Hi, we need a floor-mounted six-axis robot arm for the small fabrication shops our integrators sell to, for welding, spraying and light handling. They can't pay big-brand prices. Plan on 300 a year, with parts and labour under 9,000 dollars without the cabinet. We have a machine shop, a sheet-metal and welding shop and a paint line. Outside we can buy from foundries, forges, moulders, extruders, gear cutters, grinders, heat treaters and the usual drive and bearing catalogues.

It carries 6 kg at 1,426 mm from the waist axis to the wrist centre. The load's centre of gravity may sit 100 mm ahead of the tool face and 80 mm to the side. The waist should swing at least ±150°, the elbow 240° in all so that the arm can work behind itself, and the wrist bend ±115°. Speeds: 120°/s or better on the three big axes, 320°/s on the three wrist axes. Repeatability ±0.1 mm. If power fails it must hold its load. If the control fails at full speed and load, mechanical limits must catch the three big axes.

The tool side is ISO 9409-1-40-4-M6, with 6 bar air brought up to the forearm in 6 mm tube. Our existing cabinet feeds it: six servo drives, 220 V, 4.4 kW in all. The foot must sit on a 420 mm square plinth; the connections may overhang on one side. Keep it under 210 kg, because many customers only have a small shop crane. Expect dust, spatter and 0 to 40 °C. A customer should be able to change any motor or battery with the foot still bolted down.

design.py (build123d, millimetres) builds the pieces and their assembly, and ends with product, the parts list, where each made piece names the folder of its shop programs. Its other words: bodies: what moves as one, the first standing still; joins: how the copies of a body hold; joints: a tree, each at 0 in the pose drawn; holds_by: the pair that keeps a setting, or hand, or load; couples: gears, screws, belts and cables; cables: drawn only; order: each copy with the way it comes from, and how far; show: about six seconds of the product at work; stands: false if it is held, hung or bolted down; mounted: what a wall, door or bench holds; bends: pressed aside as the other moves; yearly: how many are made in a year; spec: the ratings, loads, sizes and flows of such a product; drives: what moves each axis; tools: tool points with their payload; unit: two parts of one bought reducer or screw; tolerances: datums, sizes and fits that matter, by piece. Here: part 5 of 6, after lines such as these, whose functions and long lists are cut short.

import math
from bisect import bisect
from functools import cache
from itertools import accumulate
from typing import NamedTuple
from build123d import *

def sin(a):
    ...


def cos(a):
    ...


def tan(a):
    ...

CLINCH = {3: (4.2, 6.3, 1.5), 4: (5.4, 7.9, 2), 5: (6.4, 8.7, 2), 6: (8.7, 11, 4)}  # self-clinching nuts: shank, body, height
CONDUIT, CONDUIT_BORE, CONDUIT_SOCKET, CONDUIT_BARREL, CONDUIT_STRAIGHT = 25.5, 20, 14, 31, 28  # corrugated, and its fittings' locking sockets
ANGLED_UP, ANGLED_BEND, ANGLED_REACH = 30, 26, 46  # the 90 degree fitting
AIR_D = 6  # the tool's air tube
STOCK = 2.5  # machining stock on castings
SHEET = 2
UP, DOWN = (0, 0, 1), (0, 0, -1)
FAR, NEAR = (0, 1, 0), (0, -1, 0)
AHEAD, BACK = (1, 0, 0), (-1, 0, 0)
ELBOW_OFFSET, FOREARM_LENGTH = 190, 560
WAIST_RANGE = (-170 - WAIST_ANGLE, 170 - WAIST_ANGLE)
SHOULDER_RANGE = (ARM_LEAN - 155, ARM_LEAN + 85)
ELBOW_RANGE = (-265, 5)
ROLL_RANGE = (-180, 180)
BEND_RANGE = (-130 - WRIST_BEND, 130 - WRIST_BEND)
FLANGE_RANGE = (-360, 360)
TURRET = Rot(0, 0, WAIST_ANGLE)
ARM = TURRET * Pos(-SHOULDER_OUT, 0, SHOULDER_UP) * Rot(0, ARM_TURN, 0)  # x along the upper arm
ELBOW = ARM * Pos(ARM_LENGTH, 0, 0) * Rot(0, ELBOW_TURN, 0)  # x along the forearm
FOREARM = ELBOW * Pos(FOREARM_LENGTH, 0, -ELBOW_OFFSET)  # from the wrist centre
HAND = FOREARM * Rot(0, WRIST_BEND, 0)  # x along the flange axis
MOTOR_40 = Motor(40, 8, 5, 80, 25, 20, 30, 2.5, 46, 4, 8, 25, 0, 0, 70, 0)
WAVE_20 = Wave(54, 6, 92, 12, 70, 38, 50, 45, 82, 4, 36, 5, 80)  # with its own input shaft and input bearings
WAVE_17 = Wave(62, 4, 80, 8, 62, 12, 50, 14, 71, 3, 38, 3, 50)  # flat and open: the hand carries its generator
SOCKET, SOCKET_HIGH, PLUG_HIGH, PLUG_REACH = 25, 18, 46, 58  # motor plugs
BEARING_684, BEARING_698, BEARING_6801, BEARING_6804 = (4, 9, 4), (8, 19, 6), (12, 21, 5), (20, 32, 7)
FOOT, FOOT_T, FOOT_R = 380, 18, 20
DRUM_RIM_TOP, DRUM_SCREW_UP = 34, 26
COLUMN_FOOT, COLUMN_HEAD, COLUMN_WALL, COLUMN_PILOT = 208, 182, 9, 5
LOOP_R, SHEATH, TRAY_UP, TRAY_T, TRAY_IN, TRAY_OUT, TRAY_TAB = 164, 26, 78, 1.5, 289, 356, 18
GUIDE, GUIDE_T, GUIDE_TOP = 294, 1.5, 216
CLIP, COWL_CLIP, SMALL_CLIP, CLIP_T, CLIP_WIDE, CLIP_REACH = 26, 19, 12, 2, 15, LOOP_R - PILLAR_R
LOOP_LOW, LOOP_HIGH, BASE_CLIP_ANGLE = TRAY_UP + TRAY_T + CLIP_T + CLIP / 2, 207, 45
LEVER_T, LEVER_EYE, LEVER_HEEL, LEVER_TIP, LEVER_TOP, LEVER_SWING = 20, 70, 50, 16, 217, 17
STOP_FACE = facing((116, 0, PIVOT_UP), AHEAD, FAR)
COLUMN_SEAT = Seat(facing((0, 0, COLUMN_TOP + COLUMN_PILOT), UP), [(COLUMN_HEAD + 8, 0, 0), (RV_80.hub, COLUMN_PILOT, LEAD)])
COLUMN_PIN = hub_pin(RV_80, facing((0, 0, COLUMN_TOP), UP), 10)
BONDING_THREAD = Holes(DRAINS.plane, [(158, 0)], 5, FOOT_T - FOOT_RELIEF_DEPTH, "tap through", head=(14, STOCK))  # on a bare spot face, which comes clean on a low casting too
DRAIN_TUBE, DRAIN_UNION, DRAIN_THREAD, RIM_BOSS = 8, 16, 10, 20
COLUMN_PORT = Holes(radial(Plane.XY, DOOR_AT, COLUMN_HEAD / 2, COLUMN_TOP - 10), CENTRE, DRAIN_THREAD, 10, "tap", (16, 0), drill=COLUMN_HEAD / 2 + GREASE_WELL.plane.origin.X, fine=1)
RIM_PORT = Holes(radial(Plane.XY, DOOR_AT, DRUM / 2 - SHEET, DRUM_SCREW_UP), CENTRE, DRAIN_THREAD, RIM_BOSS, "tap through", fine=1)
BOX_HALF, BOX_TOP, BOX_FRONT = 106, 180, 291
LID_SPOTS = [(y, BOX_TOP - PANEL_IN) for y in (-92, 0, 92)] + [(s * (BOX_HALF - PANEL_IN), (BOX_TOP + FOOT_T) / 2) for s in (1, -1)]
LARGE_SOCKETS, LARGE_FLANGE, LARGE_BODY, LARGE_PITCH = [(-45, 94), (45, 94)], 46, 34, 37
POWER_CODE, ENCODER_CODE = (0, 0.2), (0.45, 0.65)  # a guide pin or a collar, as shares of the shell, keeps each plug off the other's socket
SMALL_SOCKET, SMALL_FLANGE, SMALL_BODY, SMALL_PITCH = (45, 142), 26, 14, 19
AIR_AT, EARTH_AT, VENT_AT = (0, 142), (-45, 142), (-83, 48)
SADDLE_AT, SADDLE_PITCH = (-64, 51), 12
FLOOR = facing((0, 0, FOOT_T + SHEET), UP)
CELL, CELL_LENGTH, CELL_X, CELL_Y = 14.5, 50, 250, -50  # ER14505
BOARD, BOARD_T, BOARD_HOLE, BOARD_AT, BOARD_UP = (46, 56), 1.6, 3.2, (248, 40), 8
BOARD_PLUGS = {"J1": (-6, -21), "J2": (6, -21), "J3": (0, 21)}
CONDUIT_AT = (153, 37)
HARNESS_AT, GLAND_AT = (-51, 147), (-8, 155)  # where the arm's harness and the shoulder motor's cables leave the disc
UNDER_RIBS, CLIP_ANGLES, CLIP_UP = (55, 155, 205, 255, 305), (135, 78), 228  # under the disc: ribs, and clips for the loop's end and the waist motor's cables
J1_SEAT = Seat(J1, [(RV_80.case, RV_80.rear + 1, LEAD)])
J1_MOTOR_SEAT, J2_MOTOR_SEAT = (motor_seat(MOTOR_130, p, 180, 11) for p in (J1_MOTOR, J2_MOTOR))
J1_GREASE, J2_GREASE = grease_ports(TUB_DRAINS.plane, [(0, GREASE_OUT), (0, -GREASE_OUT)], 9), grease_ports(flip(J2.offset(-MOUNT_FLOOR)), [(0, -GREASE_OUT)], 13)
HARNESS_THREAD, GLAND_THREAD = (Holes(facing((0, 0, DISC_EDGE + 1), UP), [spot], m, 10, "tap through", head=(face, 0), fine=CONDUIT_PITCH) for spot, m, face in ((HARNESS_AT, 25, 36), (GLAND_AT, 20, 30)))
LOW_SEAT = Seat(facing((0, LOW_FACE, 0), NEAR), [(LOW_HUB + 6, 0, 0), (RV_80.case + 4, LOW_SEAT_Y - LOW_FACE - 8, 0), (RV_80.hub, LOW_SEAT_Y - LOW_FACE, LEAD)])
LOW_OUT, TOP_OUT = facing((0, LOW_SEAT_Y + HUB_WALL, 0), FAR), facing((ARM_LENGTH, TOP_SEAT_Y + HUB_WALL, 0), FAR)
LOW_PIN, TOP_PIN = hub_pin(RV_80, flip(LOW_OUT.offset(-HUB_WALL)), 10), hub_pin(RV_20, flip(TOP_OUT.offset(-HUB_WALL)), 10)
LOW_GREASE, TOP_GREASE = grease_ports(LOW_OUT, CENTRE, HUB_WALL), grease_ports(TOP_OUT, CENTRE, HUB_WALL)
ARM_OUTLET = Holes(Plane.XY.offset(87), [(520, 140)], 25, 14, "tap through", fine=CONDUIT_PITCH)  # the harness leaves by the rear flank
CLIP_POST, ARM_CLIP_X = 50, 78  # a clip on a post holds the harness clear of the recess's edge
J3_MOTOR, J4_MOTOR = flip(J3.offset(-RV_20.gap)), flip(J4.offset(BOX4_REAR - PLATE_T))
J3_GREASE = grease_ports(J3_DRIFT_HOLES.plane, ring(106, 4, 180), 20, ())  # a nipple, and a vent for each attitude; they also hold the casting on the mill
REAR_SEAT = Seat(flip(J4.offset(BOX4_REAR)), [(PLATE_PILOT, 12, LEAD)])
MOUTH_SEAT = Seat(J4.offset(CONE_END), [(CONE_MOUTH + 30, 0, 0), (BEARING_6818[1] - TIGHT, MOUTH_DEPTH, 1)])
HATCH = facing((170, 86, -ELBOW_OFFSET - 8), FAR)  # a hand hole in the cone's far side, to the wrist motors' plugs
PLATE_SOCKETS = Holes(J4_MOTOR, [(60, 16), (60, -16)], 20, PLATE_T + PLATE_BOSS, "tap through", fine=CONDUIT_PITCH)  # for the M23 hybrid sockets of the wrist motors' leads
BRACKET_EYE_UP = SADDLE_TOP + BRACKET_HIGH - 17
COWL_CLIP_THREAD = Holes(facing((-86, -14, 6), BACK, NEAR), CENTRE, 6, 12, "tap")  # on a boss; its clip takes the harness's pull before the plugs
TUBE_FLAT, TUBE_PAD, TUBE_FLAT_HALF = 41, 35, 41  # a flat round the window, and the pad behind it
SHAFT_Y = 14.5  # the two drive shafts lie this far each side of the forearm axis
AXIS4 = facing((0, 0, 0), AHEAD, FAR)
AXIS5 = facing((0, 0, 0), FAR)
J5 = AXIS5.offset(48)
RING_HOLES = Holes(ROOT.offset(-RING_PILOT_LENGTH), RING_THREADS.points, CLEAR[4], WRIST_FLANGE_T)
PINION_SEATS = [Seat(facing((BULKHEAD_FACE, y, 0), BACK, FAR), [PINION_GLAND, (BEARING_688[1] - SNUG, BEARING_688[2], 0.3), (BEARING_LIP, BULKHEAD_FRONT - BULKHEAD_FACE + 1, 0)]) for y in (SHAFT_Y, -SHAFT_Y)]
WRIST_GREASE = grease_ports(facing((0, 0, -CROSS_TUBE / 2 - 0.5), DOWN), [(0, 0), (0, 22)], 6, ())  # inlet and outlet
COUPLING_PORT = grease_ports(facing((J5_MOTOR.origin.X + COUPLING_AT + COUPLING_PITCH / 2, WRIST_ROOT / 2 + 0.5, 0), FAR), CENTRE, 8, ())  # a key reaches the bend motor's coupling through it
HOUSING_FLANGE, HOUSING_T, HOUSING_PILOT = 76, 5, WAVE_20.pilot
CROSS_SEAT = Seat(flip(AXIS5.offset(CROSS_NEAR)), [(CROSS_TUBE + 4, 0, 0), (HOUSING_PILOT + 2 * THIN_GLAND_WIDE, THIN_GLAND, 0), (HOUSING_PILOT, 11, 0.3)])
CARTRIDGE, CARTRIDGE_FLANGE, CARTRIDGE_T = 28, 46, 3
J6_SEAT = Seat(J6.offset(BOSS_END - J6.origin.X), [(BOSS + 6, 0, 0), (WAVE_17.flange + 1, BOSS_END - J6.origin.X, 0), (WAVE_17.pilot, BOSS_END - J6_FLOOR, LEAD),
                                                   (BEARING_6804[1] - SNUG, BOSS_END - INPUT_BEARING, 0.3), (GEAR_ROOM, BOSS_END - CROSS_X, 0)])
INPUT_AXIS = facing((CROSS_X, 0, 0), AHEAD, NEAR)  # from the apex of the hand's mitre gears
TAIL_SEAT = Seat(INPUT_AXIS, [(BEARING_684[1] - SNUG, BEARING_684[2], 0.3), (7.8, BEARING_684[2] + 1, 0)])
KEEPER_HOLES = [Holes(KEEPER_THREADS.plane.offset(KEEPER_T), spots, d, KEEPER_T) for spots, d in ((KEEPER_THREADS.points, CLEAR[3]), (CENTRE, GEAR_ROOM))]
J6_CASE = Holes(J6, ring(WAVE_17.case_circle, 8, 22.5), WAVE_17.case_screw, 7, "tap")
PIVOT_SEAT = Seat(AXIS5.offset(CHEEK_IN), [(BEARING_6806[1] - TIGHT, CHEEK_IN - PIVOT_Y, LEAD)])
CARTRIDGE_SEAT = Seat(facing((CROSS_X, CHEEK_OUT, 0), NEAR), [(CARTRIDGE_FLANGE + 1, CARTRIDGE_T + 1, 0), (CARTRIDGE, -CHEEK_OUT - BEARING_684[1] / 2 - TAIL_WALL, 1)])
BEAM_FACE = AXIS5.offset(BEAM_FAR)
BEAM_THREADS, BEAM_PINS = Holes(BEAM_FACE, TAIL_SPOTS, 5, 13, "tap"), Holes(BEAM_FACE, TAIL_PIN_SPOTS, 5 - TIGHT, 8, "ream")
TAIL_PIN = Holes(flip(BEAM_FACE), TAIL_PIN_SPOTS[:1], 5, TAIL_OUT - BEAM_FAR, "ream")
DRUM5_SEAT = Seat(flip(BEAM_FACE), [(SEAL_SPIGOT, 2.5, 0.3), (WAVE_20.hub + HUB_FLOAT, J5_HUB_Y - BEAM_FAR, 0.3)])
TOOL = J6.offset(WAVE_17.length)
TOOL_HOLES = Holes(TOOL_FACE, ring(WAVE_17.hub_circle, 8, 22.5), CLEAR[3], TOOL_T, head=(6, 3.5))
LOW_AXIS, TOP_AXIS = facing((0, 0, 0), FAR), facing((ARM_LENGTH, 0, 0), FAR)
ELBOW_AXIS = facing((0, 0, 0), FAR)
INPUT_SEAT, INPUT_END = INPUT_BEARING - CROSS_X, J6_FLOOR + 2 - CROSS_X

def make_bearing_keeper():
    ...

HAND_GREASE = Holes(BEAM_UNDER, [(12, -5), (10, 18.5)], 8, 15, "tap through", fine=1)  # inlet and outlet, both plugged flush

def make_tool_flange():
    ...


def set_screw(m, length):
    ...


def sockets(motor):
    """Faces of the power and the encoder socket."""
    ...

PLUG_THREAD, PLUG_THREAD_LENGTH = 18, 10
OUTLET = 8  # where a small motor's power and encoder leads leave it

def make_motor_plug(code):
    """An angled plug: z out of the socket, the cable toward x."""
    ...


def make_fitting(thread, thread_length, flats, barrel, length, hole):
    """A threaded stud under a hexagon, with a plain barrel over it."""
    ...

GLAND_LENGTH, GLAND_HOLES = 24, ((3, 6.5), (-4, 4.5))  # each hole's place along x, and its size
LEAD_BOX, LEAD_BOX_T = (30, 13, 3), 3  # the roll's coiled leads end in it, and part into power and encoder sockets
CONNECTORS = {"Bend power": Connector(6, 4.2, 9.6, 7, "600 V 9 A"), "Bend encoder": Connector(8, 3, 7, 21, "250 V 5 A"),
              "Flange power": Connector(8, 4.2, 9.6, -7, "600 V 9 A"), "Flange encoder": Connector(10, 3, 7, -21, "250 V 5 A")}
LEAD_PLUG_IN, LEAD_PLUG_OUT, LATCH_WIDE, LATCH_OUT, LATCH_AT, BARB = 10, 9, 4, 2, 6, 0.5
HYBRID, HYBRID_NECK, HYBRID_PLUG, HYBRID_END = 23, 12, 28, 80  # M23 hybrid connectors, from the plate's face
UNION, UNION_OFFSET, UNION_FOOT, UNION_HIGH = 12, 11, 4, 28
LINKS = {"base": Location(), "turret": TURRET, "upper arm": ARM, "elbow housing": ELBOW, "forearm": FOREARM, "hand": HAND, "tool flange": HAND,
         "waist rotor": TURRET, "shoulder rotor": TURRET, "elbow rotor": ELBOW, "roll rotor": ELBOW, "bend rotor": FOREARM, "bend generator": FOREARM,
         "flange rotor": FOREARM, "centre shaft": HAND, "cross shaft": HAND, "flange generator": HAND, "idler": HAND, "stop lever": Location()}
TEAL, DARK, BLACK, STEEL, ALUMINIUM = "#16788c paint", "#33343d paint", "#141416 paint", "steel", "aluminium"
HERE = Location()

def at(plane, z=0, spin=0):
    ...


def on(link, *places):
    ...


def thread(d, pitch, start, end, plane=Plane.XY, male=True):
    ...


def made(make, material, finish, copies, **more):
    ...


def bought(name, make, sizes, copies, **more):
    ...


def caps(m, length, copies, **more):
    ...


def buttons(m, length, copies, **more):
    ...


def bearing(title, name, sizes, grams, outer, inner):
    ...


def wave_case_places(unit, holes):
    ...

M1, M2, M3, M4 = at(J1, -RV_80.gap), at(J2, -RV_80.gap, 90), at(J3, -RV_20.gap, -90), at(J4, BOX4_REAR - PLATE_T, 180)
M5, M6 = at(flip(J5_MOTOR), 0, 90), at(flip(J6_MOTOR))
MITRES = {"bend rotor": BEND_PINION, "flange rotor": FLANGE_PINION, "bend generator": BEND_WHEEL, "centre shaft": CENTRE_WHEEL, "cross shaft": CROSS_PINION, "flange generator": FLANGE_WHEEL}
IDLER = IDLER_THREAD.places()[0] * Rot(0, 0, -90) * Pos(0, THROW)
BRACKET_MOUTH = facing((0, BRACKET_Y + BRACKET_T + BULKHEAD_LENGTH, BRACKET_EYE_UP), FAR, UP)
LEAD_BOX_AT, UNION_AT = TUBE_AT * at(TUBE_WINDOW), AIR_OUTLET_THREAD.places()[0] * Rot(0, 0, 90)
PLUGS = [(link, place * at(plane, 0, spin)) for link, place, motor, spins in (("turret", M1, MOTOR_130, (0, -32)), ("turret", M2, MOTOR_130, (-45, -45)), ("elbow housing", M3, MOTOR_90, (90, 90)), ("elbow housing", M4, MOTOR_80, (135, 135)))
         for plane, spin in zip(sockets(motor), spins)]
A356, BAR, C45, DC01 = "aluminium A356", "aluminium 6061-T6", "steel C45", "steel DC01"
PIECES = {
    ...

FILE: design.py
    **bearing("Flange input bearing", "ball bearing 6804-2RS 20x32x7", BEARING_6804, 18, on("hand", at(INPUT_AXIS, INPUT_SEAT)), on("flange generator", at(INPUT_AXIS, INPUT_SEAT))),
    **bearing("Flange tail bearing", "ball bearing 684-2RS 4x9x4", BEARING_684, 1, on("hand", at(INPUT_AXIS, -BEARING_684[2])), on("flange generator", at(INPUT_AXIS, -BEARING_684[2]))),
    "Bearing keeper": made(make_bearing_keeper, "stainless steel 304", STEEL, on("hand", HERE)),
    "Keeper screw": buttons(3, 6, on("hand", *KEEPER_HOLES[0].places())),
    "Flange case screw": caps(3, 14, on("hand", *wave_case_places(WAVE_17, J6_CASE))),
    "Tool flange": made(make_tool_flange, C45, "blackened steel", on("tool flange", at(TOOL))),
    "Tool flange screw": caps(3, 10, on("tool flange", *[at(TOOL) * p for p in TOOL_HOLES.places()])),
    # service
    **{f"Motor {title} plug": bought(f"angled round servo plug M18 with crimp contacts, {kind}", make_motor_plug, (code,), [copy for link, p in PLUGS[k::2] for copy in on(link, p)], finish="#3d3e4a paint", grams=70,
                                     threads=thread(PLUG_THREAD, 1, 0, PLUG_THREAD_LENGTH, male=False))
       for k, (title, kind, code) in enumerate((("power", "coded by a guide pin, 500 V 20 A, leading earth", POWER_CODE), ("encoder", "coded by a collar, 60 V 3 A", ENCODER_CODE)))},
    "Grease nipple": bought("grease nipple DIN 71412 M8x1", make_fitting, (8, 4.5, 9, 6, 9.5, 1.5), on("turret", J1_GREASE.places()[0], *J2_GREASE.places())
                            + on("elbow housing", J3_GREASE.places()[0]), finish="zinc steel", grams=4, threads=thread(8, 1, 0, -4.5)),
    "Grease plug": bought("socket pipe plug DIN 906 M8x1", set_screw, (8, 8), on("turret", J1_GREASE.places()[1]) + on("upper arm", *LOW_GREASE.places(), *TOP_GREASE.places())
                          + on("elbow housing", *J3_GREASE.places()[1:]) + on("forearm", *WRIST_GREASE.places(), *COUPLING_PORT.places()) + on("hand", *HAND_GREASE.places()),
                          finish="zinc steel", grams=2, threads=thread(8, 1, 0, -8)),
}


def copies(name):
    piece = PIECES[name]
    shape = piece.make(*piece.sizes)
    return [place * shape for _, place in piece.copies]


# ---------------------------------------------------------------- cable ways
def via(link, *points):
    return [(link, (LINKS[link] * Pos(p)).position) for p in points]


def hanging(link, *points):
    return [(None, point) for _, point in via(link, *points)]


def round_column(link, z, angles, r=LOOP_R):
    """The corners, 30 degrees apart, of a way that rounds off to the loop's circle."""
    return via(link, *[(r / cos(15) * cos(a), r / cos(15) * sin(a), z) for a in angles])


def abreast(way, side, across, up):
    """The corners of one cable of a bundle; side: where "across" points at the start."""
    headings = [(b[1] - a[1]).normalized() for a, b in zip(way, way[1:])]
    offset, out = Vector(side) * across + headings[0].cross(Vector(side)) * up, []
    for (link, point), before, after in zip(way, headings[:1] + headings, headings + headings[-1:]):
        mitre = before + after
        shift = offset - before * (offset.dot(mitre) / before.dot(mitre))
        out.append((link, point + shift))
        offset = shift - after * shift.dot(after)
    return out


def into_plug(number, lead=26):
    link, place = PLUGS[number]
    return via(link, *[(place * Pos(PLUG_REACH + x, 0, PLUG_HIGH)).position for x in (lead, 0)])


def cable(d, way, finish="black rubber"):
    """Runs through the corners of its way, each rounded as widely as its two legs allow; a corner on no link hangs free."""
    legs = [b[1] - a[1] for a, b in zip(way, way[1:])]
    needs = [0, *(tan(a.get_angle(b) / 2) + 0.01 for a, b in zip(legs, legs[1:])), 0]
    radii = [leg.length / (a + b) for leg, a, b in zip(legs, needs, needs[1:])]
    runs = [0, *(need * min(a, b, 200) for need, a, b in zip(needs[1:], radii, radii[1:])), 0]
    through = []
    for k, leg in enumerate(legs):
        heading = leg.normalized()
        for link, point in ((way[k][0], way[k][1] + heading * runs[k]), (way[k + 1][0], way[k + 1][1] - heading * runs[k + 1])):
            if link and (not through or (point - Vector(through[-1][1])).length > 3):
                through.append([link, list(point), list(heading)])
    through[-1] = [way[-1][0], list(way[-1][1]), list(heading)]
    return {"d": d, "finish": finish, "through": through}


# Robot cables with thin-walled ETFE cores: six cores of 0.75 and 0.25 mm2 lay up to 6.5, three screened pairs to 4.5, twelve cores of 0.25 and 0.08 mm2 to 6.
POWER_D, SIGNAL_D, HYBRID_D, LEAD_D, EARTH_D = 6.5, 4.5, 6, 4, 3
EARTH, AIR = "#9bb51c rubber", "#2a7fd4 plastic"
SOCKET_REAR, EARTH_HEAD, OUTLET_AT = BOX_FRONT + SHEET - 18, BOX_FRONT - CLINCH[6][2] - 4, ARM_OUTLET.points[0]
POWER_Y, SIGNAL_Y, SOCKET_Z = LARGE_SOCKETS[0][0], LARGE_SOCKETS[1][0], LARGE_SOCKETS[0][1]
# Where each cable lies in the loop's sheath, and in the arm's conduit
IN_LOOP = {"waist": (7.7, 0.2), "waist encoder": (6.9, -5.3), "shoulder": (-2.3, -7.3), "shoulder encoder": (-8.3, 2.6), "elbow": (-7.1, -2.8), "elbow encoder": (-5.8, 6.5),
           "roll": (5.1, 6), "roll encoder": (3.2, -8.1), "bend": (-2.5, 1.5), "flange": (2, -2.6), "air": (-0.6, 7.9), "earth": (2.1, 2)}
IN_ARM = {"elbow": (-5.2, 2.4), "elbow encoder": (0.4, 0.7), "roll": (5.2, 3), "roll encoder": (-6, -3.2), "bend": (5.2, -3.1), "flange": (-0.1, 6), "air": (-0.2, -6), "earth": (-2.3, -2)}
# The bundle rolls round the column between two clips, leaves the turret on its far side, loops to a clip in the shoulder's hub, and runs up inside the upper arm.
# From the arm's rear flank 760 of conduit, locked in a fitting at each end, arches to the bracket outside the sweep of the elbow housing.
# Over the elbow's range it bends to R 64, and to R 53 under its own weight.
ARM_CLIP_Y, HARNESS_UP = LOW_OUT.origin.Y + CLIP_POST + CLIP_T + CLIP / 2, HARNESS_THREAD.plane.origin.Z + ANGLED_UP
OUTLET_Z, BRACKET_BEND = ARM_OUTLET.plane.origin.Z + CONDUIT_STRAIGHT, BRACKET_MOUTH.origin.Y + ANGLED_UP
COWL_X, COWL_Y, COWL_Z = COWL_CLIP_THREAD.plane.from_local_coords((CLIP_REACH, 0, COWL_CLIP / 2 + CLIP_T))
IN_SOCKET = (ANGLED_REACH - CONDUIT_SOCKET, ANGLED_REACH + 2)  # on its floor, and clear of its mouth
CLIP_HIGH = CLIP_UP - CLIP_T - CLIP / 2
U_BEND = [((LOOP_R + 3) * cos(262), (LOOP_R + 3) * sin(262), z) for z in (LOOP_LOW, LOOP_HIGH)]
ROLLING = (round_column("base", LOOP_LOW, [*range(30, 211, 30), 236], GUIDE / 2 + CLIP_T + CLIP / 2) + via("base", U_BEND[0]) + [("turret", Vector(U_BEND[1]))]
           + round_column("turret", LOOP_HIGH, [232, 207]) + round_column("turret", CLIP_HIGH, [180, 150]))
LOOP = via("base", (196, -22, LOOP_LOW)) + ROLLING
TO_HARNESS = via("turret", (-88, 144, CLIP_HIGH), (*HARNESS_AT, CLIP_HIGH), (*HARNESS_AT, 241), (*HARNESS_AT, HARNESS_UP - ANGLED_BEND), (*HARNESS_AT, HARNESS_UP))
SHOULDER_LOOP = (via("turret", *[(HARNESS_AT[0], HARNESS_AT[1] + y, HARNESS_UP) for y in (*IN_SOCKET, 210)])
                 + via("upper arm", (0, 385, 0), (0, ARM_CLIP_Y, 0), (ARM_CLIP_X - CLIP_WIDE / 2, ARM_CLIP_Y, 0), (ARM_CLIP_X + 12, ARM_CLIP_Y, 0)))
UP_THE_ARM = via("upper arm", (130, ARM_CLIP_Y, 0), (260, 153, -5), (345, 143, -5), (*OUTLET_AT, -5), (*OUTLET_AT, 70))
ELBOW_LOOP = (via("upper arm", *[(*OUTLET_AT, OUTLET_Z + z) for z in (-CONDUIT_SOCKET, 2, 105)]) + hanging("upper arm", (985, 112, 220))
              + via("elbow housing", *[(0, BRACKET_BEND, BRACKET_EYE_UP + z) for z in (130, *IN_SOCKET[::-1])]))
THROUGH_BRACKET = via("elbow housing", *[(0, y, BRACKET_EYE_UP) for y in (BRACKET_BEND, BRACKET_BEND - ANGLED_BEND, 0, COWL_Y)], *[(COWL_X, COWL_Y, z) for z in (BRACKET_EYE_UP - 35, COWL_Z + 12, COWL_Z - 12)])
TO_ARM = LOOP + TO_HARNESS + SHOULDER_LOOP
TRUNK = TO_ARM + UP_THE_ARM + ELBOW_LOOP + THROUGH_BRACKET
UNDER_DISC = LOOP + round_column("turret", CLIP_HIGH - 1, [120])


def in_bundle(name, way):
    """One cable's corners; the bundle closes up before it leaves the turret."""
    split = len(LOOP) + 2
    return abreast(way, UP, *IN_LOOP[name])[:split] + abreast(way, UP, *IN_ARM.get(name, IN_LOOP[name]))[split:]


def from_socket(y, name, way):
    """From the back of a panel socket into its place in the bundle."""
    across, up = IN_LOOP[name]
    return via("base", (SOCKET_REAR, y + up, SOCKET_Z + across), (SOCKET_REAR - 24, y + up, SOCKET_Z + across)) + in_bundle(name, way)


def to_waist_motor(out):
    """On under the disc, through the small clip, and up through the conduit fitting."""
    z, (x, y) = CLIP_UP - CLIP_T - SMALL_CLIP / 2, CONDUIT_AT
    clipped = [((LOOP_R + out) / cos(8) * cos(a), (LOOP_R + out) / cos(8) * sin(a), z) for a in (CLIP_ANGLES[1] + 8, CLIP_ANGLES[1] - 8)]
    return via("turret", *clipped, ((LOOP_R + out) * cos(48), (LOOP_R + out) * sin(48), CLIP_HIGH + 4), (x + 2 * out, y, CLIP_HIGH + 8), (x + 2 * out, y, 252), (x + 2 * out, y, 330), (x + 2 * out, y, 356))


def to_shoulder_motor(hole):
    """Up through the gland, and round behind the hood."""
    out, (x, y) = GLAND_HOLES[hole][0], GLAND_AT
    top = GLAND_THREAD.plane.origin.Z + GLAND_LENGTH
    return via("turret", *[(x + out, y, z) for z in (CLIP_HIGH - out, 243, top, top + 26 + out)], (-48, 120, 296 + out), (-115, 118, 284 + out), (-195, 110, 262 + out), (-225, 0, 258 + out))


def coil(number, ahead, box):
    """From the back of a bulkhead socket, three slack turns round the torque tube, and into the lead box."""
    y, z = PLATE_SOCKETS.points[number]
    start = J4_MOTOR.origin.X + 10
    turns = [(start + 48 + ahead + a / 28, 61 * cos(a), 61 * sin(a) - ELBOW_OFFSET) for a in range(45, 1036, 45)]
    return (via("elbow housing", (start, y, -z - ELBOW_OFFSET), (start + 15, y, -z - ELBOW_OFFSET), (start + 44 + ahead, 66, -z - ELBOW_OFFSET), *turns[:8])
            + via("forearm", *[(x - FOREARM_LENGTH, y, z + ELBOW_OFFSET) for x, y, z in turns[8:]], (WINDOW_X + box, TUBE_FLAT + 10, -34), (WINDOW_X + box, TUBE_FLAT + 10, -LEAD_BOX[1])))


def down_the_back(x, y):
    return via("elbow housing", (x, COWL_Y + y / 5, -45), (x, y, -100))


def back_up(x, y, z):
    """From under the cowl's clip, a slack turn up to the elbow motor."""
    return via("elbow housing", (COWL_X, COWL_Y, -45), (x, y, -45), (x, y, z))


def from_behind(place, x):
    """Into a plug or fitting that looks to the rear."""
    end = place.position
    return via("elbow housing", (x, end.Y, end.Z), end)


def motor_lead(title, side):
    """From a wrist motor's outlet to its plug; side: where it lies beside the motor's other lead."""
    x = WINDOW_X + CONNECTORS[title].x
    if title.startswith("Bend"):
        way = [OUTLET_5 + (0, side, 0), (OUTLET_5.X - 25, SHAFT_Y + side, OUTLET_5.Z), (x - 34, 10 + side, 31), (x - 34, 18, -side), (x, 18, -side)]
    else:
        way = [OUTLET_6 + (0, 0, side), (WINDOW_X + 44 + side, OUTLET_6.Y, side), (WINDOW_X + 44 + side, 12, -29 - side), (x, 16, -29 - side), (x, 18, -side)]
    return cable(LEAD_D, via("forearm", *way, (x, TUBE_FLAT - LEAD_PLUG_OUT, -side)))


WINDOW_X = HATCH.origin.X - FOREARM_LENGTH
OUTLET_5, OUTLET_6 = ((m * sockets(MOTOR_40)[0].location * Pos(x, 0, OUTLET / 2 - SOCKET_HIGH)).position for m, x in ((M5, -6), (M6, 6)))
LEAD_PLUGS = PLATE_SOCKETS.places(HYBRID_END)
MOTOR_CABLES = [
    cable(POWER_D, from_socket(POWER_Y, "waist", UNDER_DISC) + to_waist_motor(2.3) + into_plug(0, 16)),
    cable(SIGNAL_D, from_socket(SIGNAL_Y, "waist encoder", UNDER_DISC) + to_waist_motor(-3.3) + via("turret", (128, -50, 385)) + into_plug(1, 30)),
    cable(POWER_D, from_socket(POWER_Y, "shoulder", UNDER_DISC) + to_shoulder_motor(0) + via("turret", (-320, -120, 275)) + into_plug(2, 40)),
    cable(SIGNAL_D, from_socket(SIGNAL_Y, "shoulder encoder", UNDER_DISC) + to_shoulder_motor(1) + via("turret", (-310, -95, 285)) + into_plug(3, 55)),
    cable(POWER_D, from_socket(POWER_Y, "elbow", TRUNK) + back_up(-98, -122, 40) + into_plug(4, 40)),
    cable(SIGNAL_D, from_socket(SIGNAL_Y, "elbow encoder", TRUNK) + back_up(-98, -186, 20) + into_plug(5, 40)),
    cable(HYBRID_D, from_socket(POWER_Y, "roll", TRUNK) + down_the_back(-104, -8) + into_plug(6, 50)),
    cable(SIGNAL_D, from_socket(SIGNAL_Y, "roll encoder", TRUNK) + down_the_back(-112, -4) + via("elbow housing", (-150, -50, -100)) + into_plug(7, 30)),
    cable(HYBRID_D, from_socket(POWER_Y, "bend", TRUNK) + down_the_back(-102, 6) + from_behind(LEAD_PLUGS[1], -80)),
    cable(HYBRID_D, from_socket(POWER_Y, "flange", TRUNK) + down_the_back(-110, 12) + from_behind(LEAD_PLUGS[0], -90)),
    cable(HYBRID_D, coil(1, 6.2, -17)),
    cable(HYBRID_D, coil(0, 0, -24)),
    # the wrist motors' own leads, long enough to come out through the window
    *[motor_lead(title, side) for title, side in zip(CONNECTORS, (2.2, -2.2, -2.2, 2.2))],
    cable(AIR_D, via("base", (BOX_FRONT - 6, *AIR_AT), (250, *AIR_AT), (232, -30, 110)) + in_bundle("air", TRUNK) + down_the_back(-96, 48) + from_behind(UNION_AT * Pos(UNION_OFFSET, 0, UNION_HIGH - 12), -70), AIR),
    # the upper arm's earth
    cable(EARTH_D, via("base", (BONDING_THREAD.points[0][0], -3, FOOT_T - STOCK + 6), (BONDING_THREAD.points[0][0], -3, 54), (215, -45, 54), (222, -50, LOOP_LOW)) + in_bundle("earth", TO_ARM)
          + via("upper arm", (118, ARM_CLIP_Y, 0), (104, ARM_CLIP_Y - 12, CLIP_REACH), (ARM_CLIP_X, 165, CLIP_REACH), (ARM_CLIP_X, LOW_OUT.origin.Y + 6, CLIP_REACH)), EARTH),
    # the rolling loop's spring sheath, and corrugated conduit over the two free loops
    cable(SHEATH - 0.5, ROLLING + TO_HARNESS[:1]),
    *[cable(CONDUIT, way) for way in (SHOULDER_LOOP, ELBOW_LOOP)],
]
PORT_UP, RIM_UNION = COLUMN_PORT.plane.origin.Z, RIM_PORT.plane.origin.X + RIM_BOSS
GREASE_TUBE = cable(DRAIN_TUBE, via("base", (-COLUMN_HEAD / 2 - DRAIN_UNION + 2, 0, PORT_UP), (-138, 0, PORT_UP), (-116, 0, DRUM_SCREW_UP + 52), (-116, 0, DRUM_SCREW_UP), (RIM_UNION + DRAIN_UNION - 2, 0, DRUM_SCREW_UP)), "white plastic")
BOARD_TOP = FOOT_T + BOARD_UP + BOARD_T
BOX_CABLES = [
    cable(4, via("base", (SOCKET_REAR, *SMALL_SOCKET), (245, *SMALL_SOCKET), (245, POWER_Y + 9, SOCKET_Z + 9), (SOCKET_REAR, POWER_Y + 9, SOCKET_Z + 9))),
    cable(3, via("base", (EARTH_HEAD, EARTH_AT[0] + 2, EARTH_AT[1]), (255, EARTH_AT[0] + 2, EARTH_AT[1]), (255, POWER_Y - 6, SOCKET_Z + 12), (SOCKET_REAR, POWER_Y - 6, SOCKET_Z + 12)), EARTH),
    cable(3, via("base", (EARTH_HEAD, EARTH_AT[0] - 2, EARTH_AT[1]), (262, EARTH_AT[0] - 2, EARTH_AT[1]), (268, -88, 110), (BOX_FRONT - 4, -86, SADDLE_AT[1]), (BOX_FRONT - 4, *SADDLE_AT), (BOX_FRONT - 4, -36, SADDLE_AT[1]),
                 (240, -30, 60), (BONDING_THREAD.points[0][0], 3, 56), (BONDING_THREAD.points[0][0], 3, FOOT_T - STOCK + 6)), EARTH),
    cable(3, via("base", (BOARD_AT[0] + BOARD_PLUGS["J3"][0], BOARD_AT[1] + BOARD_PLUGS["J3"][1], BOARD_TOP), (BOARD_AT[0] + BOARD_PLUGS["J3"][0], BOARD_AT[1] + BOARD_PLUGS["J3"][1], 55),
                 (255, SIGNAL_Y + 4, SOCKET_Z - 13), (SOCKET_REAR, SIGNAL_Y + 4, SOCKET_Z - 13))),
    *[cable(2, via("base", (CELL_X - CELL_LENGTH / 2, y, FLOOR.origin.Z + CELL / 2), (x, y, FLOOR.origin.Z + CELL / 2), (x, -10, high), (BOARD_AT[0] + u, BOARD_AT[1] + v, high), (BOARD_AT[0] + u, BOARD_AT[1] + v, BOARD_TOP)), "red rubber")
      for y, x, high, (u, v) in ((CELL_Y + CELL / 2, 214, 44, BOARD_PLUGS["J1"]), (CELL_Y - CELL / 2, 208, 50, BOARD_PLUGS["J2"]))],
]


# ---------------------------------------------------------------- joints and order of assembly
def names(name, *numbers):
    return [f"{name}-{k}" for k in numbers or range(1, len(PIECES[name].copies) + 1)]


def hinge(name, link, moves, place, span=None):
    return {"name": name, "type": "hinge", "on": link, "moves": moves, "at": list(place.position), "axis": list(place.z_axis.direction), **({"range": list(span)} if span else {})}


def way_of(copy, local=UP):
    name, k = copy.rsplit("-", 1)
    return [round(v, 6) for v in Plane(PIECES[name].copies[int(k) - 1][1]).from_local_coords(local) - PIECES[name].copies[int(k) - 1][1].position]


def put(name, travel, *numbers, way=UP):
    """Each copy comes from that side of its own; those that come the same way go in together."""
    steps = {}
    for copy in names(name, *numbers):
        steps.setdefault(tuple(way_of(copy, way)), []).append(copy)
    return [{"put": some, "from": list(side), "travel": travel} for side, some in steps.items()]


def first(*some):
    return [{"put": list(some)}]


def together(travel, *some, way=UP):
    return [{"put": list(some), "from": way_of(some[0], way), "travel": travel}]


def group(name, travel, lead, way, steps):
    """Built aside, then brought in from that side of its leading copy."""
    return [{"group": name, "steps": steps}, {"put": ["@" + name], "from": way_of(lead, way), "travel": travel}]


def motor_parts(title, k=1):
    return [f"{title} {part}-{k}" for part in ("motor", "encoder", "rotor")]


def geared_motor(name, title, k, travel):
    return group(name, travel, f"{title} motor-{k}", DOWN, first(*motor_parts(title, k)) + put(f"{title} input gear", 70, k) + put(f"{title} gear screw", 70, k) + put(f"{title} motor O-ring", 140, k))


def sealed_reducer(name, title, k):
    return group(name, 100, f"{title} reducer case-{k}", UP, first(f"{title} reducer case-{k}", f"{title} reducer output-{k}") + put(f"{title} case O-ring", 30, k, way=DOWN) + put(f"{title} output O-ring", 10, k))


def clip(name, k, screw, way=UP):
    return put(name, 35, k, way=way) + put("Clip screw", 20, screw)


def bond(k):
    return put("Bonding washer", 10, k) + put("Bonding screw", 15, k)


def buffers(title):
    return [{"put": names(f"{title} buffer"), "from": way_of("Upper arm-1", NEAR), "travel": 40}]


def rings(title, travel, way=UP, k=1):
    return together(travel, f"{title} outer ring-{k}", f"{title} inner ring-{k}", way=way)


def shaft_bearing(k, travel, way):
    return rings("Shaft bearing", travel, way, k)


def mitre(k, travel=20):
    return put("Gear shim", travel, k, way=DOWN) + put("Shaft key", 10, k) + put("Mitre gear", travel, k, way=DOWN) + put("Gear set screw", 12, k)


def pinion(k):
    """Spacer, shim, key and gear go in through the open end of the cross tube, then onto their shaft."""
    return [{"put": [f"{name}-{k}"], "path": [[along * v for v in way_of(f"{name}-{k}", way)], [110 * v for v in way_of("Wrist body-1", FAR if k == 1 else NEAR)]]}
            for name, along, way in (("Pinion spacer", 22, DOWN), ("Gear shim", 18, DOWN), ("Shaft key", 4, UP), ("Mitre gear", 16, DOWN))] + put("Gear set screw", 90, k)


def sealed_shaft(name, k, travel):
    return shaft_bearing(k + 2, 10, DOWN) + put("Shaft lip seal", 20, k + 2) + put(name, travel) + rings("Pulley bearing", 25, UP, k) + mitre(k + 3)


def wrist_motor(k, travel):
    return together(40, *motor_parts("Wrist", k), way=DOWN) + put("Wrist motor screw", 90, 2 * k - 1, 2 * k) + put("Shaft coupling", travel, k, way=DOWN)


def into_box(some, rise=25):
    """In through the open front, then down or up into its place."""
    return [{"put": some, "path": [[0, 0, rise], [120, 0, 0]]}]


TURRET_STEPS = (first("Turret-1") + put("Zero pin", 15) + put("Turret conduit fitting", 20) + put("Angled conduit fitting", 15, 1) + put("Shoulder cable gland", 15)
                + put("Grease nipple", 10, 1, 2) + put("Grease plug", 10, 1) + sealed_reducer("waist reducer", "Main", 1) + put("Waist case screw", 50)
                + put("Waist stop pin", 35) + clip("Loop clip", 2, 2) + clip("Waist cable clip", 1, 3))
ARM_STEPS = (first("Upper arm-1") + put("Output dowel", 40, 2, 3) + put("Grease plug", 10, 2, 3) + put("Arm conduit fitting", 15) + buffers("Shoulder") + buffers("Elbow"))
BASE_STEPS = (first("Base-1") + put("Output dowel", 20, 1) + put("Waist buffer", 25) + put("Waist stop lever", 30, way=AHEAD) + put("Waist stop pivot", 70) + bond(1) + put("Drain union", 12) + put("Drain plug", 12)
              + group("tray", 160, "Cable tray-1", UP, first("Cable tray-1") + put("Cable guide", 10) + put("Guide nut", 10)) + put("Tray screw", 20))
SHELLS = {"Far drum cover": (FAR, (1, 2, 3, 4, 12, 13, 14)), "Drum cover": (NEAR, (5, 6, 7, 8, 9, 10, 11))}  # the side that each comes from, and its nuts
DRUM_STEPS = [step for name, (side, some) in SHELLS.items() for step in group(name.lower(), 200, f"{name}-1", side, first(f"{name}-1") + put("Drum nut", 5, *some))] + put("Drum screw", 15)
ELBOW_STEPS = (first("Elbow housing-1") + put("Grease nipple", 10, 3) + put("Grease plug", 10, 4, 5, 6) + sealed_reducer("elbow reducer", "Elbow", 1) + put("Elbow case screw", 50) + put("Elbow stop", 60) + put("Elbow stop screw", 80)
               + put("Conduit bracket", 20) + put("Bracket screw", 20) + put("Elbow conduit fitting", 30) + put("Conduit nut", 15) + put("Angled conduit fitting", 15, 2) + clip("Cowl clip", 1, 5)
               + rings("Mouth bearing", 30) + put("Mouth lip seal", 15))  # the bearing is pressed by its outer ring, and the seal driven flush, before the tube goes in
TUBE_STEPS = first("Torque tube-1") + put("Mouth wear sleeve", 250, way=DOWN) + put("Ring dowel", 15)
ROLL_STEPS = (first("Roll motor plate-1") + put("Roll case O-ring", 10) + together(20, "Roll reducer case-1", "Roll flexspline-1") + put("Roll case screw", 50) + put("Bend lead socket", 20) + put("Flange lead socket", 20)
              + put("Tool air outlet", 10) + put("Air outlet screw", 40)
              + group("roll motor", 60, "Roll motor-1", DOWN, first(*motor_parts("Roll")) + put("Roll wave generator", 40) + put("Generator screw", 25) + put("Roll motor O-ring", 60)) + put("Roll motor screw", 120))
# The wrist motors' leads are drawn out through the tube's window and the hand hole, and plugged there; their box then closes the window.
LEAD_STEPS = ([{"group": "lead box", "steps": first("Lead box-1") + together(15, *[f"{title} plug-1" for title in CONNECTORS], way=DOWN)},
               {"put": ["@lead box"], "path": [[travel * v for v in way_of("Elbow housing-1", way)] for travel, way in ((58, FAR), (100, AHEAD))]}]
              + put("Lead box screw", 50) + put("Hatch cover", 5, way=FAR) + put("Hatch screw", 12))
DRIVE_STEPS = (first("Motor mount-1") + wrist_motor(1, 30) + group("carrier", 130, "Motor carrier-1", BACK, first("Motor carrier-1") + put("Carrier dowel", 10) + wrist_motor(2, 125)) + put("Carrier screw", 20)
               + put("Bend drive shaft", 20, way=DOWN) + put("Flange drive shaft", 120, way=DOWN))
RETAINER_STEPS = put("Pinion O-ring", 200) + group("retainer", 200, "Bearing retainer-1", BACK, first("Bearing retainer-1") + put("Shaft lip seal", 10, 1, 2)) + put("Retainer screw", 200)
BEND_STEPS = (first("Bend reducer case-1", "Bend flexspline-1", "Bend wave generator-1", *[f"Bend {end} bearing {side} ring-1" for end in ("input", "pilot") for side in ("outer", "inner")]) + mitre(3))
INPUT_STEPS = first("Flange input shaft-1") + rings("Flange input bearing", 15) + mitre(6, 35)
FLANGE_STEPS = (rings("Flange tail bearing", 60) + group("input shaft", 60, "Flange input shaft-1", UP, INPUT_STEPS) + put("Bearing keeper", 25, way=AHEAD) + put("Keeper screw", 30)
                + put("Flange wave generator", 25) + put("Flange generator screw", 25) + together(30, "Flange reducer case-1", "Flange flexspline-1") + put("Flange case screw", 50))
CENTRE_STEPS = first("Centre housing-1") + sealed_shaft("Centre shaft", 1, 40) + put("Housing O-ring", 25, way=DOWN)
CARTRIDGE_STEPS = first("Cross cartridge-1") + put("Cartridge O-ring", 35, way=DOWN) + sealed_shaft("Cross shaft", 2, 55)
IDLER_STEPS = first("Idler pulley-1") + rings("Idler", 15) + put("Idler eccentric", 20)
CHEEK_STEPS = first("Hand cheek-1") + group("seal ring", 10, "Seal ring-1", NEAR, first("Seal ring-1") + put("Bend lip seal", 10)) + put("Seal ring screw", 15)
WRIST_STEPS = (first("Wrist body-1") + put("Bend wear sleeve", 15) + shaft_bearing(1, 200, UP) + shaft_bearing(2, 200, UP) + RETAINER_STEPS
               + group("wrist drives", 210, "Motor mount-1", BACK, DRIVE_STEPS) + put("Mount screw", 20) + pinion(1) + pinion(2)
               + group("bend reducer", 80, "Bend reducer case-1", UP, BEND_STEPS) + put("Bend case screw", 50)
               + group("centre bearing", 40, "Centre housing-1", NEAR, CENTRE_STEPS) + put("Housing screw", 15, 1, 2, 3, 4) + put("Grease plug", 10, 7, 8, 9)
               + group("hand housing", 170, "Hand housing-1", NEAR, first("Hand housing-1") + rings("Pivot bearing", 150) + put("Cheek dowel", 15))
               + group("cheek", 30, "Hand cheek-1", FAR, CHEEK_STEPS) + put("Cheek screw", 25) + put("Bend output screw", 30)
               + group("cartridge", 60, "Cross cartridge-1", NEAR, CARTRIDGE_STEPS) + put("Housing screw", 15, 5, 6, 7) + put("Shaft key", 10, 7, 8) + put("Belt pulley", 20)
               + group("idler", 20, "Idler eccentric-1", UP, IDLER_STEPS) + put("Toothed belt", 15) + put("Pulley flange", 10) + put("Pulley screw", 10)
               + put("Idler screw", 30) + put("Belt cover", 25, way=NEAR) + put("Cover screw", 25)
               + FLANGE_STEPS + put("Grease plug", 10, 10, 11) + put("Tool flange", 15) + put("Tool flange screw", 15))
RING_STEPS = [{"put": [copy], "path": [[14 * v for v in way_of(copy)], [v / 2 for v in (FOREARM * Pos(0, y, z)).position - FOREARM.position]]} for copy, (y, z) in zip(names("Ring screw"), [(y, -z) for y, z in RING_HOLES.points])]
FLOOR_STEPS = first("Box floor-1") + put("Box nut", 5, 6, 7, 8) + put("Clamp nut", 5) + put("Standoff", 10, way=DOWN)
BOX_STEPS = (first("Connector box-1") + put("Box nut", 5, 1, 2, 3, 4, 5) + group("floor", 30, "Box floor-1", DOWN, FLOOR_STEPS) + put("Zero block", 10) + into_box(names("Zero block screw"), -25)
             + into_box(names("Battery board")) + into_box(names("Board screw")) + into_box(names("Backup cell"))
             + [{"group": "clamp", "steps": first("Cell clamp-1") + put("Cell pad", 20, way=DOWN)}] + into_box(["@clamp"]) + into_box(names("Clamp screw")))
PANEL_STEPS = (first("Connector panel-1") + put("Socket nut", 5) + put("Breather nut", 5) + put("Earth nut", 5) + put("Power socket", 25) + put("Encoder socket", 25) + put("Brake socket", 25) + put("Socket screw", 15)
               + put("Tool air inlet", 10) + put("Air fitting nut", 10) + put("Breather", 10) + put("Earth stud", 30) + put("Lead saddle", 10, way=DOWN) + put("Saddle screw", 10))
ORDER = (BASE_STEPS + group("turret", 100, "Turret-1", UP, TURRET_STEPS) + put("Waist output screw", 180) + clip("Loop clip", 1, 1) + DRUM_STEPS
         + geared_motor("waist motor", "Main", 1, 130) + put("Guard post", 260) + put("Guard plate", 20) + put("Guard screw", 20)
         + sealed_reducer("shoulder reducer", "Main", 2) + put("Shoulder case screw", 60) + put("Shoulder stop", 60) + put("Shoulder stop screw", 85) + geared_motor("shoulder motor", "Main", 2, 190) + put("Shoulder motor screw", 220)
         + group("upper arm", 50, "Upper arm-1", FAR, ARM_STEPS) + put("Shoulder output screw", 140) + bond(2) + put("Clip post", 70) + clip("Loop clip", 3, 4)
         + group("elbow", 60, "Elbow housing-1", NEAR, ELBOW_STEPS) + put("Elbow output screw", 120) + geared_motor("elbow motor", "Elbow", 1, 140) + put("Elbow motor screw", 150)
         + group("torque tube", 260, "Torque tube-1", UP, TUBE_STEPS) + group("roll drive", 90, "Roll motor plate-1", BACK, ROLL_STEPS) + put("Tube screw", 270) + put("Plate screw", 30)
         + group("wrist", 240, "Wrist body-1", AHEAD, WRIST_STEPS) + RING_STEPS + LEAD_STEPS + put("Bend lead plug", 25) + put("Flange lead plug", 25) + put("Motor power plug", 25) + put("Motor encoder plug", 25)
         + group("box", 120, "Connector box-1", AHEAD, BOX_STEPS) + put("Box screw", 15)
         + group("panel", 30, "Connector panel-1", AHEAD, PANEL_STEPS) + put("Panel screw", 15) + put("Power plug", 25) + put("Encoder plug", 25) + put("Brake plug", 15)
         + put("Drum door", 30, way=BACK) + put("Door screw", 10))
MESH = [("bend rotor", "bend generator", 1, 3), ("flange rotor", "centre shaft", 2, 4), ("cross shaft", "flange generator", 5, 6)]

SEATS = {"Wrist body-1": names("Shaft bearing outer ring", 1, 2), "Bearing retainer-1": names("Shaft lip seal", 1, 2), "Idler pulley-1": names("Idler outer ring"),
         **{housing: [f"Shaft bearing outer ring-{k + 2}", f"Shaft lip seal-{k + 2}", f"Pulley bearing outer ring-{k}"] for k, housing in enumerate(("Centre housing-1", "Cross cartridge-1"), 1)}}
CLAMPED = [(f"Shaft coupling-{k}", copy) for k, shaft in enumerate(("Bend drive shaft-1", "Flange drive shaft-1"), 1) for copy in (shaft, f"Wrist rotor-{k}")]
CLINCHED = {**{f"{name}-1": names("Drum nut", *some) for name, (_, some) in SHELLS.items()}, "Cable guide-1": ["Guide nut-1"],
            "Connector box-1": names("Box nut")[:len(LID_SPOTS)], "Box floor-1": names("Box nut")[len(LID_SPOTS):] + names("Clamp nut") + names("Standoff"),
            "Connector panel-1": names("Socket nut") + ["Breather nut-1", "Earth nut-1"]}
GLUED = [("Cell pad-1", "Cell clamp-1"), *[(copy, "Upper arm-1") for copy in names("Shoulder buffer") + names("Elbow buffer")]]
LATCHED = [(f"{title} plug-1", "Lead box-1") for title in CONNECTORS]
WELDED = [("Box floor-1", "Connector box-1"), ("Cable guide-1", "Cable tray-1")]  # TIG, in stitches
PRESSED = [("Output dowel-1", "Base-1"), ("Output dowel-2", "Upper arm-1"), ("Output dowel-3", "Upper arm-1"), ("Zero pin-1", "Turret-1"), ("Idler inner ring-1", "Idler eccentric-1"),
           ("Waist stop pin-1", "Turret-1"), ("Waist stop pivot-1", "Base-1"), ("Mouth lip seal-1", "Elbow housing-1"),
           ("Mouth bearing outer ring-1", "Elbow housing-1"), ("Pivot bearing outer ring-1", "Hand housing-1"),
           ("Mouth wear sleeve-1", "Torque tube-1"), ("Bend wear sleeve-1", "Wrist body-1"), ("Bend lip seal-1", "Seal ring-1"), ("Ring dowel-1", "Torque tube-1"),
           ("Flange input bearing outer ring-1", "Hand housing-1"), ("Flange input bearing inner ring-1", "Flange input shaft-1"), ("Flange tail bearing outer ring-1", "Hand housing-1"),
           *[(copy, "Motor carrier-1") for copy in names("Carrier dowel")], *[(copy, "Hand housing-1") for copy in names("Cheek dowel")], *[(copy, sheet) for sheet, some in CLINCHED.items() for copy in some],
           *[(copy, housing) for housing, some in SEATS.items() for copy in some]]


def point(plane, spot, depth=0):
    return list(plane.from_local_coords((*spot, -depth)))


def clocked(seat, *pins):
    """A link seats on the floor of its register."""
    (d, depth, _), plane = seat.steps[-1], seat.plane
    return {"general": "ISO 2768-mK", "datums": [point(plane, (0, d / 2 - 3), depth), point(plane, (0, d / 2), depth - 2)],
            "features": [{"at": point(pin.plane, pin.points[0], pin.depth / 2), "position": 0.07} for pin in pins]}


def in_line(seat, other):
    """The last bore of the other seat is placed from this one's face and bore."""
    (d, depth, _), (small, deep, _) = seat.steps[-1], other.steps[-1]
    return {"general": "ISO 2768-mK", "datums": [point(seat.plane, (0, d / 2 + 2)), point(seat.plane, (0, d / 2), depth / 2)],
            "features": [{"at": point(other.plane, (0, small / 2), deep / 2), "position": 0.06}]}


def wall_point(seat, k):
    """On the wall of a seat's k-th step, just over its floor."""
    d, depth, _ = seat.steps[k]
    return point(seat.plane, (0, d / 2), depth - 1.5)


def floor_point(seat, k):
    d, depth, _ = seat.steps[k]
    return point(seat.plane, (0, d / 2 - 0.7), depth)


def placed(datums, bores, faces=(), pins=(), zone=0.05):
    """Bores and dowel holes lie in that zone, and the faces that set a gear or a wall within 0.1."""
    rounds = [*bores, *[point(holes.plane, spot, holes.depth / 2) for holes in pins for spot in holes.points]]
    return {"general": "ISO 2768-mK", "datums": datums, "features": [{"at": spot, "position": zone} for spot in rounds] + [{"at": spot, "place": 0.1} for spot in faces]}


# Each main motor's pilot is cut in its reducer seat's set-up. The wrist's castings are probed on their datums in each later set-up;
# a gear then stands within 0.25 of its place, and its shim reaches 0.4.
TOLERANCES = {"Base": clocked(COLUMN_SEAT, COLUMN_PIN), "Upper arm": clocked(LOW_SEAT, LOW_PIN, TOP_PIN), "Turret": in_line(J1_SEAT, J1_MOTOR_SEAT), "Elbow housing": in_line(REAR_SEAT, MOUTH_SEAT),
              "Wrist body": placed([point(J5, (0, WAVE_20.pilot / 2 + 4)), point(J5, (0, WAVE_20.pilot / 2), 4)], [wall_point(seat, 1) for seat in PINION_SEATS],
                                   [*[floor_point(seat, 1) for seat in PINION_SEATS], point(CROSS_SEAT.plane, (0, HOUSING_FLANGE / 2 - 2))]),
              "Hand housing": placed([point(BEAM_FACE, (85, 25)), wall_point(PIVOT_SEAT, 0)], [point(CARTRIDGE_SEAT.plane, (0, CARTRIDGE / 2), 20), wall_point(TAIL_SEAT, 0), wall_point(J6_SEAT, 3)],
                                     [floor_point(CARTRIDGE_SEAT, 0), point(CARTRIDGE_SEAT.plane, (-8, 0), CARTRIDGE_SEAT.steps[1][1]), floor_point(J6_SEAT, 3)], [BEAM_PINS]),
              "Hand cheek": placed([point(BEAM_FACE, (85, 25)), wall_point(DRUM5_SEAT, 1)], [wall_point(DRUM5_SEAT, 0)], [floor_point(DRUM5_SEAT, 1)], [TAIL_PIN])}

if __name__ == "__main__":
    assembly = Compound(children=[
        *copies("Base"),  # Base
        *copies("Drum cover"),  # Drum cover
        *copies("Far drum cover"),  # Far drum cover
        *copies("Drum screw"),  # Drum screw
        *copies("Drum nut"),  # Drum nut
        *copies("Drum door"),  # Drum door
        *copies("Door screw"),  # Door screw
        *copies("Waist stop lever"),  # Waist stop lever
        *copies("Waist stop pivot"),  # Waist stop pivot
        *copies("Waist buffer"),  # Waist buffer
        *copies("Cable tray"),  # Cable tray
        *copies("Cable guide"),  # Cable guide
        *copies("Guide nut"),  # Guide nut
        *copies("Tray screw"),  # Tray screw
        *copies("Drain union"),  # Drain union
        *copies("Drain plug"),  # Drain plug
        *copies("Loop clip"),  # Loop clip
        *copies("Waist cable clip"),  # Waist cable clip
        *copies("Cowl clip"),  # Cowl clip
        *copies("Clip screw"),  # Clip screw
        *copies("Bonding washer"),  # Bonding washer
        *copies("Bonding screw"),  # Bonding screw
        *copies("Connector box"),  # Connector box
        *copies("Box floor"),  # Box floor
        *copies("Box nut"),  # Box nut
        *copies("Box screw"),  # Box screw
        *copies("Connector panel"),  # Connector panel
        *copies("Panel screw"),  # Panel screw
        *copies("Zero block"),  # Zero block
        *copies("Zero block screw"),  # Zero block screw
        *copies("Power socket"),  # Power socket
        *copies("Encoder socket"),  # Encoder socket
        *copies("Power plug"),  # Power plug
        *copies("Encoder plug"),  # Encoder plug
        *copies("Brake socket"),  # Brake socket
        *copies("Brake plug"),  # Brake plug
        *copies("Socket nut"),  # Socket nut
        *copies("Socket screw"),  # Socket screw
        *copies("Tool air inlet"),  # Tool air inlet
        *copies("Air fitting nut"),  # Air fitting nut
        *copies("Breather nut"),  # Breather nut
        *copies("Earth nut"),  # Earth nut
        *copies("Breather"),  # Breather
        *copies("Earth stud"),  # Earth stud
        *copies("Lead saddle"),  # Lead saddle
        *copies("Saddle screw"),  # Saddle screw
        *copies("Backup cell"),  # Backup cell
        *copies("Cell clamp"),  # Cell clamp
        *copies("Cell pad"),  # Cell pad
        *copies("Clamp nut"),  # Clamp nut
        *copies("Clamp screw"),  # Clamp screw
        *copies("Battery board"),  # Battery board
        *copies("Standoff"),  # Standoff
        *copies("Board screw"),  # Board screw
        *copies("Turret"),  # Turret
        *copies("Main motor"),  # Main motor
        *copies("Main encoder"),  # Main encoder
        *copies("Main rotor"),  # Main rotor
        *copies("Main reducer case"),  # Main reducer case
        *copies("Main reducer output"),  # Main reducer output
        *copies("Main input gear"),  # Main input gear
        *copies("Main gear screw"),  # Main gear screw
        *copies("Main motor O-ring"),  # Main motor O-ring
        *copies("Main case O-ring"),  # Main case O-ring
        *copies("Main output O-ring"),  # Main output O-ring
        *copies("Waist case screw"),  # Waist case screw
        *copies("Waist output screw"),  # Waist output screw
        *copies("Output dowel"),  # Output dowel
        *copies("Waist stop pin"),  # Waist stop pin
        *copies("Guard post"),  # Guard post
        *copies("Guard plate"),  # Guard plate
        *copies("Guard screw"),  # Guard screw
        *copies("Turret conduit fitting"),  # Turret conduit fitting
        *copies("Angled conduit fitting"),  # Angled conduit fitting
        *copies("Shoulder cable gland"),  # Shoulder cable gland
        *copies("Zero pin"),  # Zero pin
        *copies("Shoulder case screw"),  # Shoulder case screw
        *copies("Shoulder stop"),  # Shoulder stop
        *copies("Shoulder stop screw"),  # Shoulder stop screw
        *copies("Shoulder buffer"),  # Shoulder buffer
        *copies("Shoulder motor screw"),  # Shoulder motor screw
        *copies("Upper arm"),  # Upper arm
        *copies("Arm conduit fitting"),  # Arm conduit fitting
        *copies("Clip post"),  # Clip post
        *copies("Shoulder output screw"),  # Shoulder output screw
        *copies("Elbow housing"),  # Elbow housing
        *copies("Elbow motor"),  # Elbow motor
        *copies("Elbow encoder"),  # Elbow encoder
        *copies("Elbow rotor"),  # Elbow rotor
        *copies("Elbow reducer case"),  # Elbow reducer case
        *copies("Elbow reducer output"),  # Elbow reducer output
        *copies("Elbow input gear"),  # Elbow input gear
        *copies("Elbow gear screw"),  # Elbow gear screw
        *copies("Elbow motor O-ring"),  # Elbow motor O-ring
        *copies("Elbow case O-ring"),  # Elbow case O-ring
        *copies("Elbow output O-ring"),  # Elbow output O-ring
        *copies("Elbow case screw"),  # Elbow case screw
        *copies("Elbow stop"),  # Elbow stop
        *copies("Elbow stop screw"),  # Elbow stop screw
        *copies("Elbow buffer"),  # Elbow buffer
        *copies("Elbow output screw"),  # Elbow output screw
        *copies("Elbow motor screw"),  # Elbow motor screw
        *copies("Conduit bracket"),  # Conduit bracket
        *copies("Bracket screw"),  # Bracket screw
        *copies("Elbow conduit fitting"),  # Elbow conduit fitting
        *copies("Conduit nut"),  # Conduit nut
        *copies("Roll motor plate"),  # Roll motor plate
        *copies("Plate screw"),  # Plate screw
        *copies("Roll motor"),  # Roll motor
        *copies("Roll encoder"),  # Roll encoder
        *copies("Roll rotor"),  # Roll rotor
        *copies("Roll motor screw"),  # Roll motor screw
        *copies("Roll reducer case"),  # Roll reducer case
        *copies("Roll flexspline"),  # Roll flexspline
        *copies("Roll wave generator"),  # Roll wave generator
        *copies("Generator screw"),  # Generator screw
        *copies("Roll case screw"),  # Roll case screw
        *copies("Roll motor O-ring"),  # Roll motor O-ring
        *copies("Roll case O-ring"),  # Roll case O-ring
        *copies("Flange lead socket"),  # Flange lead socket
        *copies("Bend lead socket"),  # Bend lead socket
        *copies("Flange lead plug"),  # Flange lead plug
        *copies("Bend lead plug"),  # Bend lead plug
        *copies("Tool air outlet"),  # Tool air outlet
        *copies("Air outlet screw"),  # Air outlet screw
        *copies("Hatch cover"),  # Hatch cover
        *copies("Hatch screw"),  # Hatch screw
        *copies("Torque tube"),  # Torque tube
        *copies("Lead box"),  # Lead box
        *copies("Bend power plug"),  # Bend power plug
        *copies("Bend encoder plug"),  # Bend encoder plug
        *copies("Flange power plug"),  # Flange power plug
        *copies("Flange encoder plug"),  # Flange encoder plug
        *copies("Lead box screw"),  # Lead box screw
        *copies("Ring dowel"),  # Ring dowel
        *copies("Tube screw"),  # Tube screw
        *copies("Mouth bearing outer ring"),  # Mouth bearing outer ring
        *copies("Mouth bearing inner ring"),  # Mouth bearing inner ring
        *copies("Mouth lip seal"),  # Mouth lip seal
        *copies("Mouth wear sleeve"),  # Mouth wear sleeve
        *copies("Wrist body"),  # Wrist body
        *copies("Ring screw"),  # Ring screw
        *copies("Motor mount"),  # Motor mount
        *copies("Mount screw"),  # Mount screw
        *copies("Motor carrier"),  # Motor carrier
        *copies("Carrier dowel"),  # Carrier dowel
        *copies("Carrier screw"),  # Carrier screw
        *copies("Wrist motor"),  # Wrist motor
        *copies("Wrist encoder"),  # Wrist encoder
        *copies("Wrist rotor"),  # Wrist rotor
        *copies("Wrist motor screw"),  # Wrist motor screw
        *copies("Shaft coupling"),  # Shaft coupling
        *copies("Bend drive shaft"),  # Bend drive shaft
        *copies("Flange drive shaft"),  # Flange drive shaft
        *copies("Mitre gear"),  # Mitre gear
        *copies("Gear shim"),  # Gear shim
        *copies("Shaft key"),  # Shaft key
        *copies("Gear set screw"),  # Gear set screw
        *copies("Shaft bearing outer ring"),  # Shaft bearing outer ring
        *copies("Shaft bearing inner ring"),  # Shaft bearing inner ring
        *copies("Pulley bearing outer ring"),  # Pulley bearing outer ring
        *copies("Pulley bearing inner ring"),  # Pulley bearing inner ring
        *copies("Shaft lip seal"),  # Shaft lip seal
        *copies("Pinion O-ring"),  # Pinion O-ring
        *copies("Bearing retainer"),  # Bearing retainer
        *copies("Retainer screw"),  # Retainer screw
        *copies("Pinion spacer"),  # Pinion spacer
        *copies("Bend reducer case"),  # Bend reducer case
        *copies("Bend flexspline"),  # Bend flexspline
        *copies("Bend wave generator"),  # Bend wave generator
        *copies("Bend input bearing outer ring"),  # Bend input bearing outer ring
        *copies("Bend input bearing inner ring"),  # Bend input bearing inner ring
        *copies("Bend pilot bearing outer ring"),  # Bend pilot bearing outer ring
        *copies("Bend pilot bearing inner ring"),  # Bend pilot bearing inner ring
        *copies("Bend case screw"),  # Bend case screw
        *copies("Centre housing"),  # Centre housing
        *copies("Housing O-ring"),  # Housing O-ring
        *copies("Housing screw"),  # Housing screw
        *copies("Centre shaft"),  # Centre shaft
        *copies("Pivot bearing outer ring"),  # Pivot bearing outer ring
        *copies("Pivot bearing inner ring"),  # Pivot bearing inner ring
        *copies("Hand housing"),  # Hand housing
        *copies("Hand cheek"),  # Hand cheek
        *copies("Seal ring"),  # Seal ring
        *copies("Bend lip seal"),  # Bend lip seal
        *copies("Bend wear sleeve"),  # Bend wear sleeve
        *copies("Seal ring screw"),  # Seal ring screw
        *copies("Bend output screw"),  # Bend output screw
        *copies("Cheek screw"),  # Cheek screw
        *copies("Cheek dowel"),  # Cheek dowel
        *copies("Cross cartridge"),  # Cross cartridge
        *copies("Cartridge O-ring"),  # Cartridge O-ring
        *copies("Cross shaft"),  # Cross shaft
        *copies("Belt pulley"),  # Belt pulley
        *copies("Pulley flange"),  # Pulley flange
        *copies("Pulley screw"),  # Pulley screw
        *copies("Toothed belt"),  # Toothed belt
        *copies("Idler eccentric"),  # Idler eccentric
        *copies("Idler outer ring"),  # Idler outer ring
        *copies("Idler inner ring"),  # Idler inner ring
        *copies("Idler pulley"),  # Idler pulley
        *copies("Idler screw"),  # Idler screw
        *copies("Belt cover"),  # Belt cover
        *copies("Cover screw"),  # Cover screw
        *copies("Flange reducer case"),  # Flange reducer case
        *copies("Flange flexspline"),  # Flange flexspline
        *copies("Flange wave generator"),  # Flange wave generator
        *copies("Flange generator screw"),  # Flange generator screw
        *copies("Flange input shaft"),  # Flange input shaft
        *copies("Flange input bearing outer ring"),  # Flange input bearing outer ring
        *copies("Flange input bearing inner ring"),  # Flange input bearing inner ring
        *copies("Flange tail bearing outer ring"),  # Flange tail bearing outer ring
        *copies("Flange tail bearing inner ring"),  # Flange tail bearing inner ring
        *copies("Bearing keeper"),  # Bearing keeper
        *copies("Keeper screw"),  # Keeper screw
        *copies("Flange case screw"),  # Flange case screw
        *copies("Tool flange"),  # Tool flange
        *copies("Tool flange screw"),  # Tool flange screw
        *copies("Motor power plug"),  # Motor power plug
        *copies("Motor encoder plug"),  # Motor encoder plug
        *copies("Grease nipple"),  # Grease nipple
        *copies("Grease plug"),  # Grease plug
    ])

product = {
    "name": "Six-axis industrial robot arm",
    "yearly": 300,
    "pieces": {name: piece.entry for name, piece in PIECES.items()},
    "bodies": {link: [f"{name}-{k}" for name, piece in PIECES.items() for k, (owner, _) in enumerate(piece.copies, 1) if owner == link] for link in LINKS},
    "joins": [[*pair, how] for how, pairs in (("press", PRESSED), ("glue", GLUED), ("weld", WELDED), ("clamp", CLAMPED), ("snap", LATCHED)) for pair in pairs],
    "joints": [
        hinge("waist", "base", "turret", TURRET, WAIST_RANGE),
        hinge("shoulder", "turret", "upper arm", ARM * at(LOW_AXIS), SHOULDER_RANGE),
        hinge("elbow", "upper arm", "elbow housing", ELBOW * at(ELBOW_AXIS), ELBOW_RANGE),
        hinge("roll", "elbow housing", "forearm", FOREARM * at(AXIS4), ROLL_RANGE),
        hinge("bend", "forearm", "hand", FOREARM * at(AXIS5), BEND_RANGE),
        hinge("flange", "hand", "tool flange", HAND * at(TOOL), FLANGE_RANGE),
        *[hinge(rotor, link, rotor, LINKS[link] * place) for rotor, link, place in (("waist rotor", "turret", M1), ("shoulder rotor", "turret", M2), ("elbow rotor", "elbow housing", M3), ("roll rotor", "elbow housing", M4))],
        *[hinge(shaft, "hand" if shaft in ("cross shaft", "flange generator") else "forearm", shaft, LINKS[shaft] * place) for shaft, place in MITRES.items()],
        hinge("idler", "hand", "idler", HAND * IDLER),
        {**hinge("stop lever", "base", "stop lever", at(STOP_FACE), (-LEVER_SWING, LEVER_SWING)), "holds_by": ["Waist buffer-1", "Waist stop lever-1"]},
    ],
    "bends": [[copy, "Waist stop lever-1"] for copy in names("Waist buffer")],
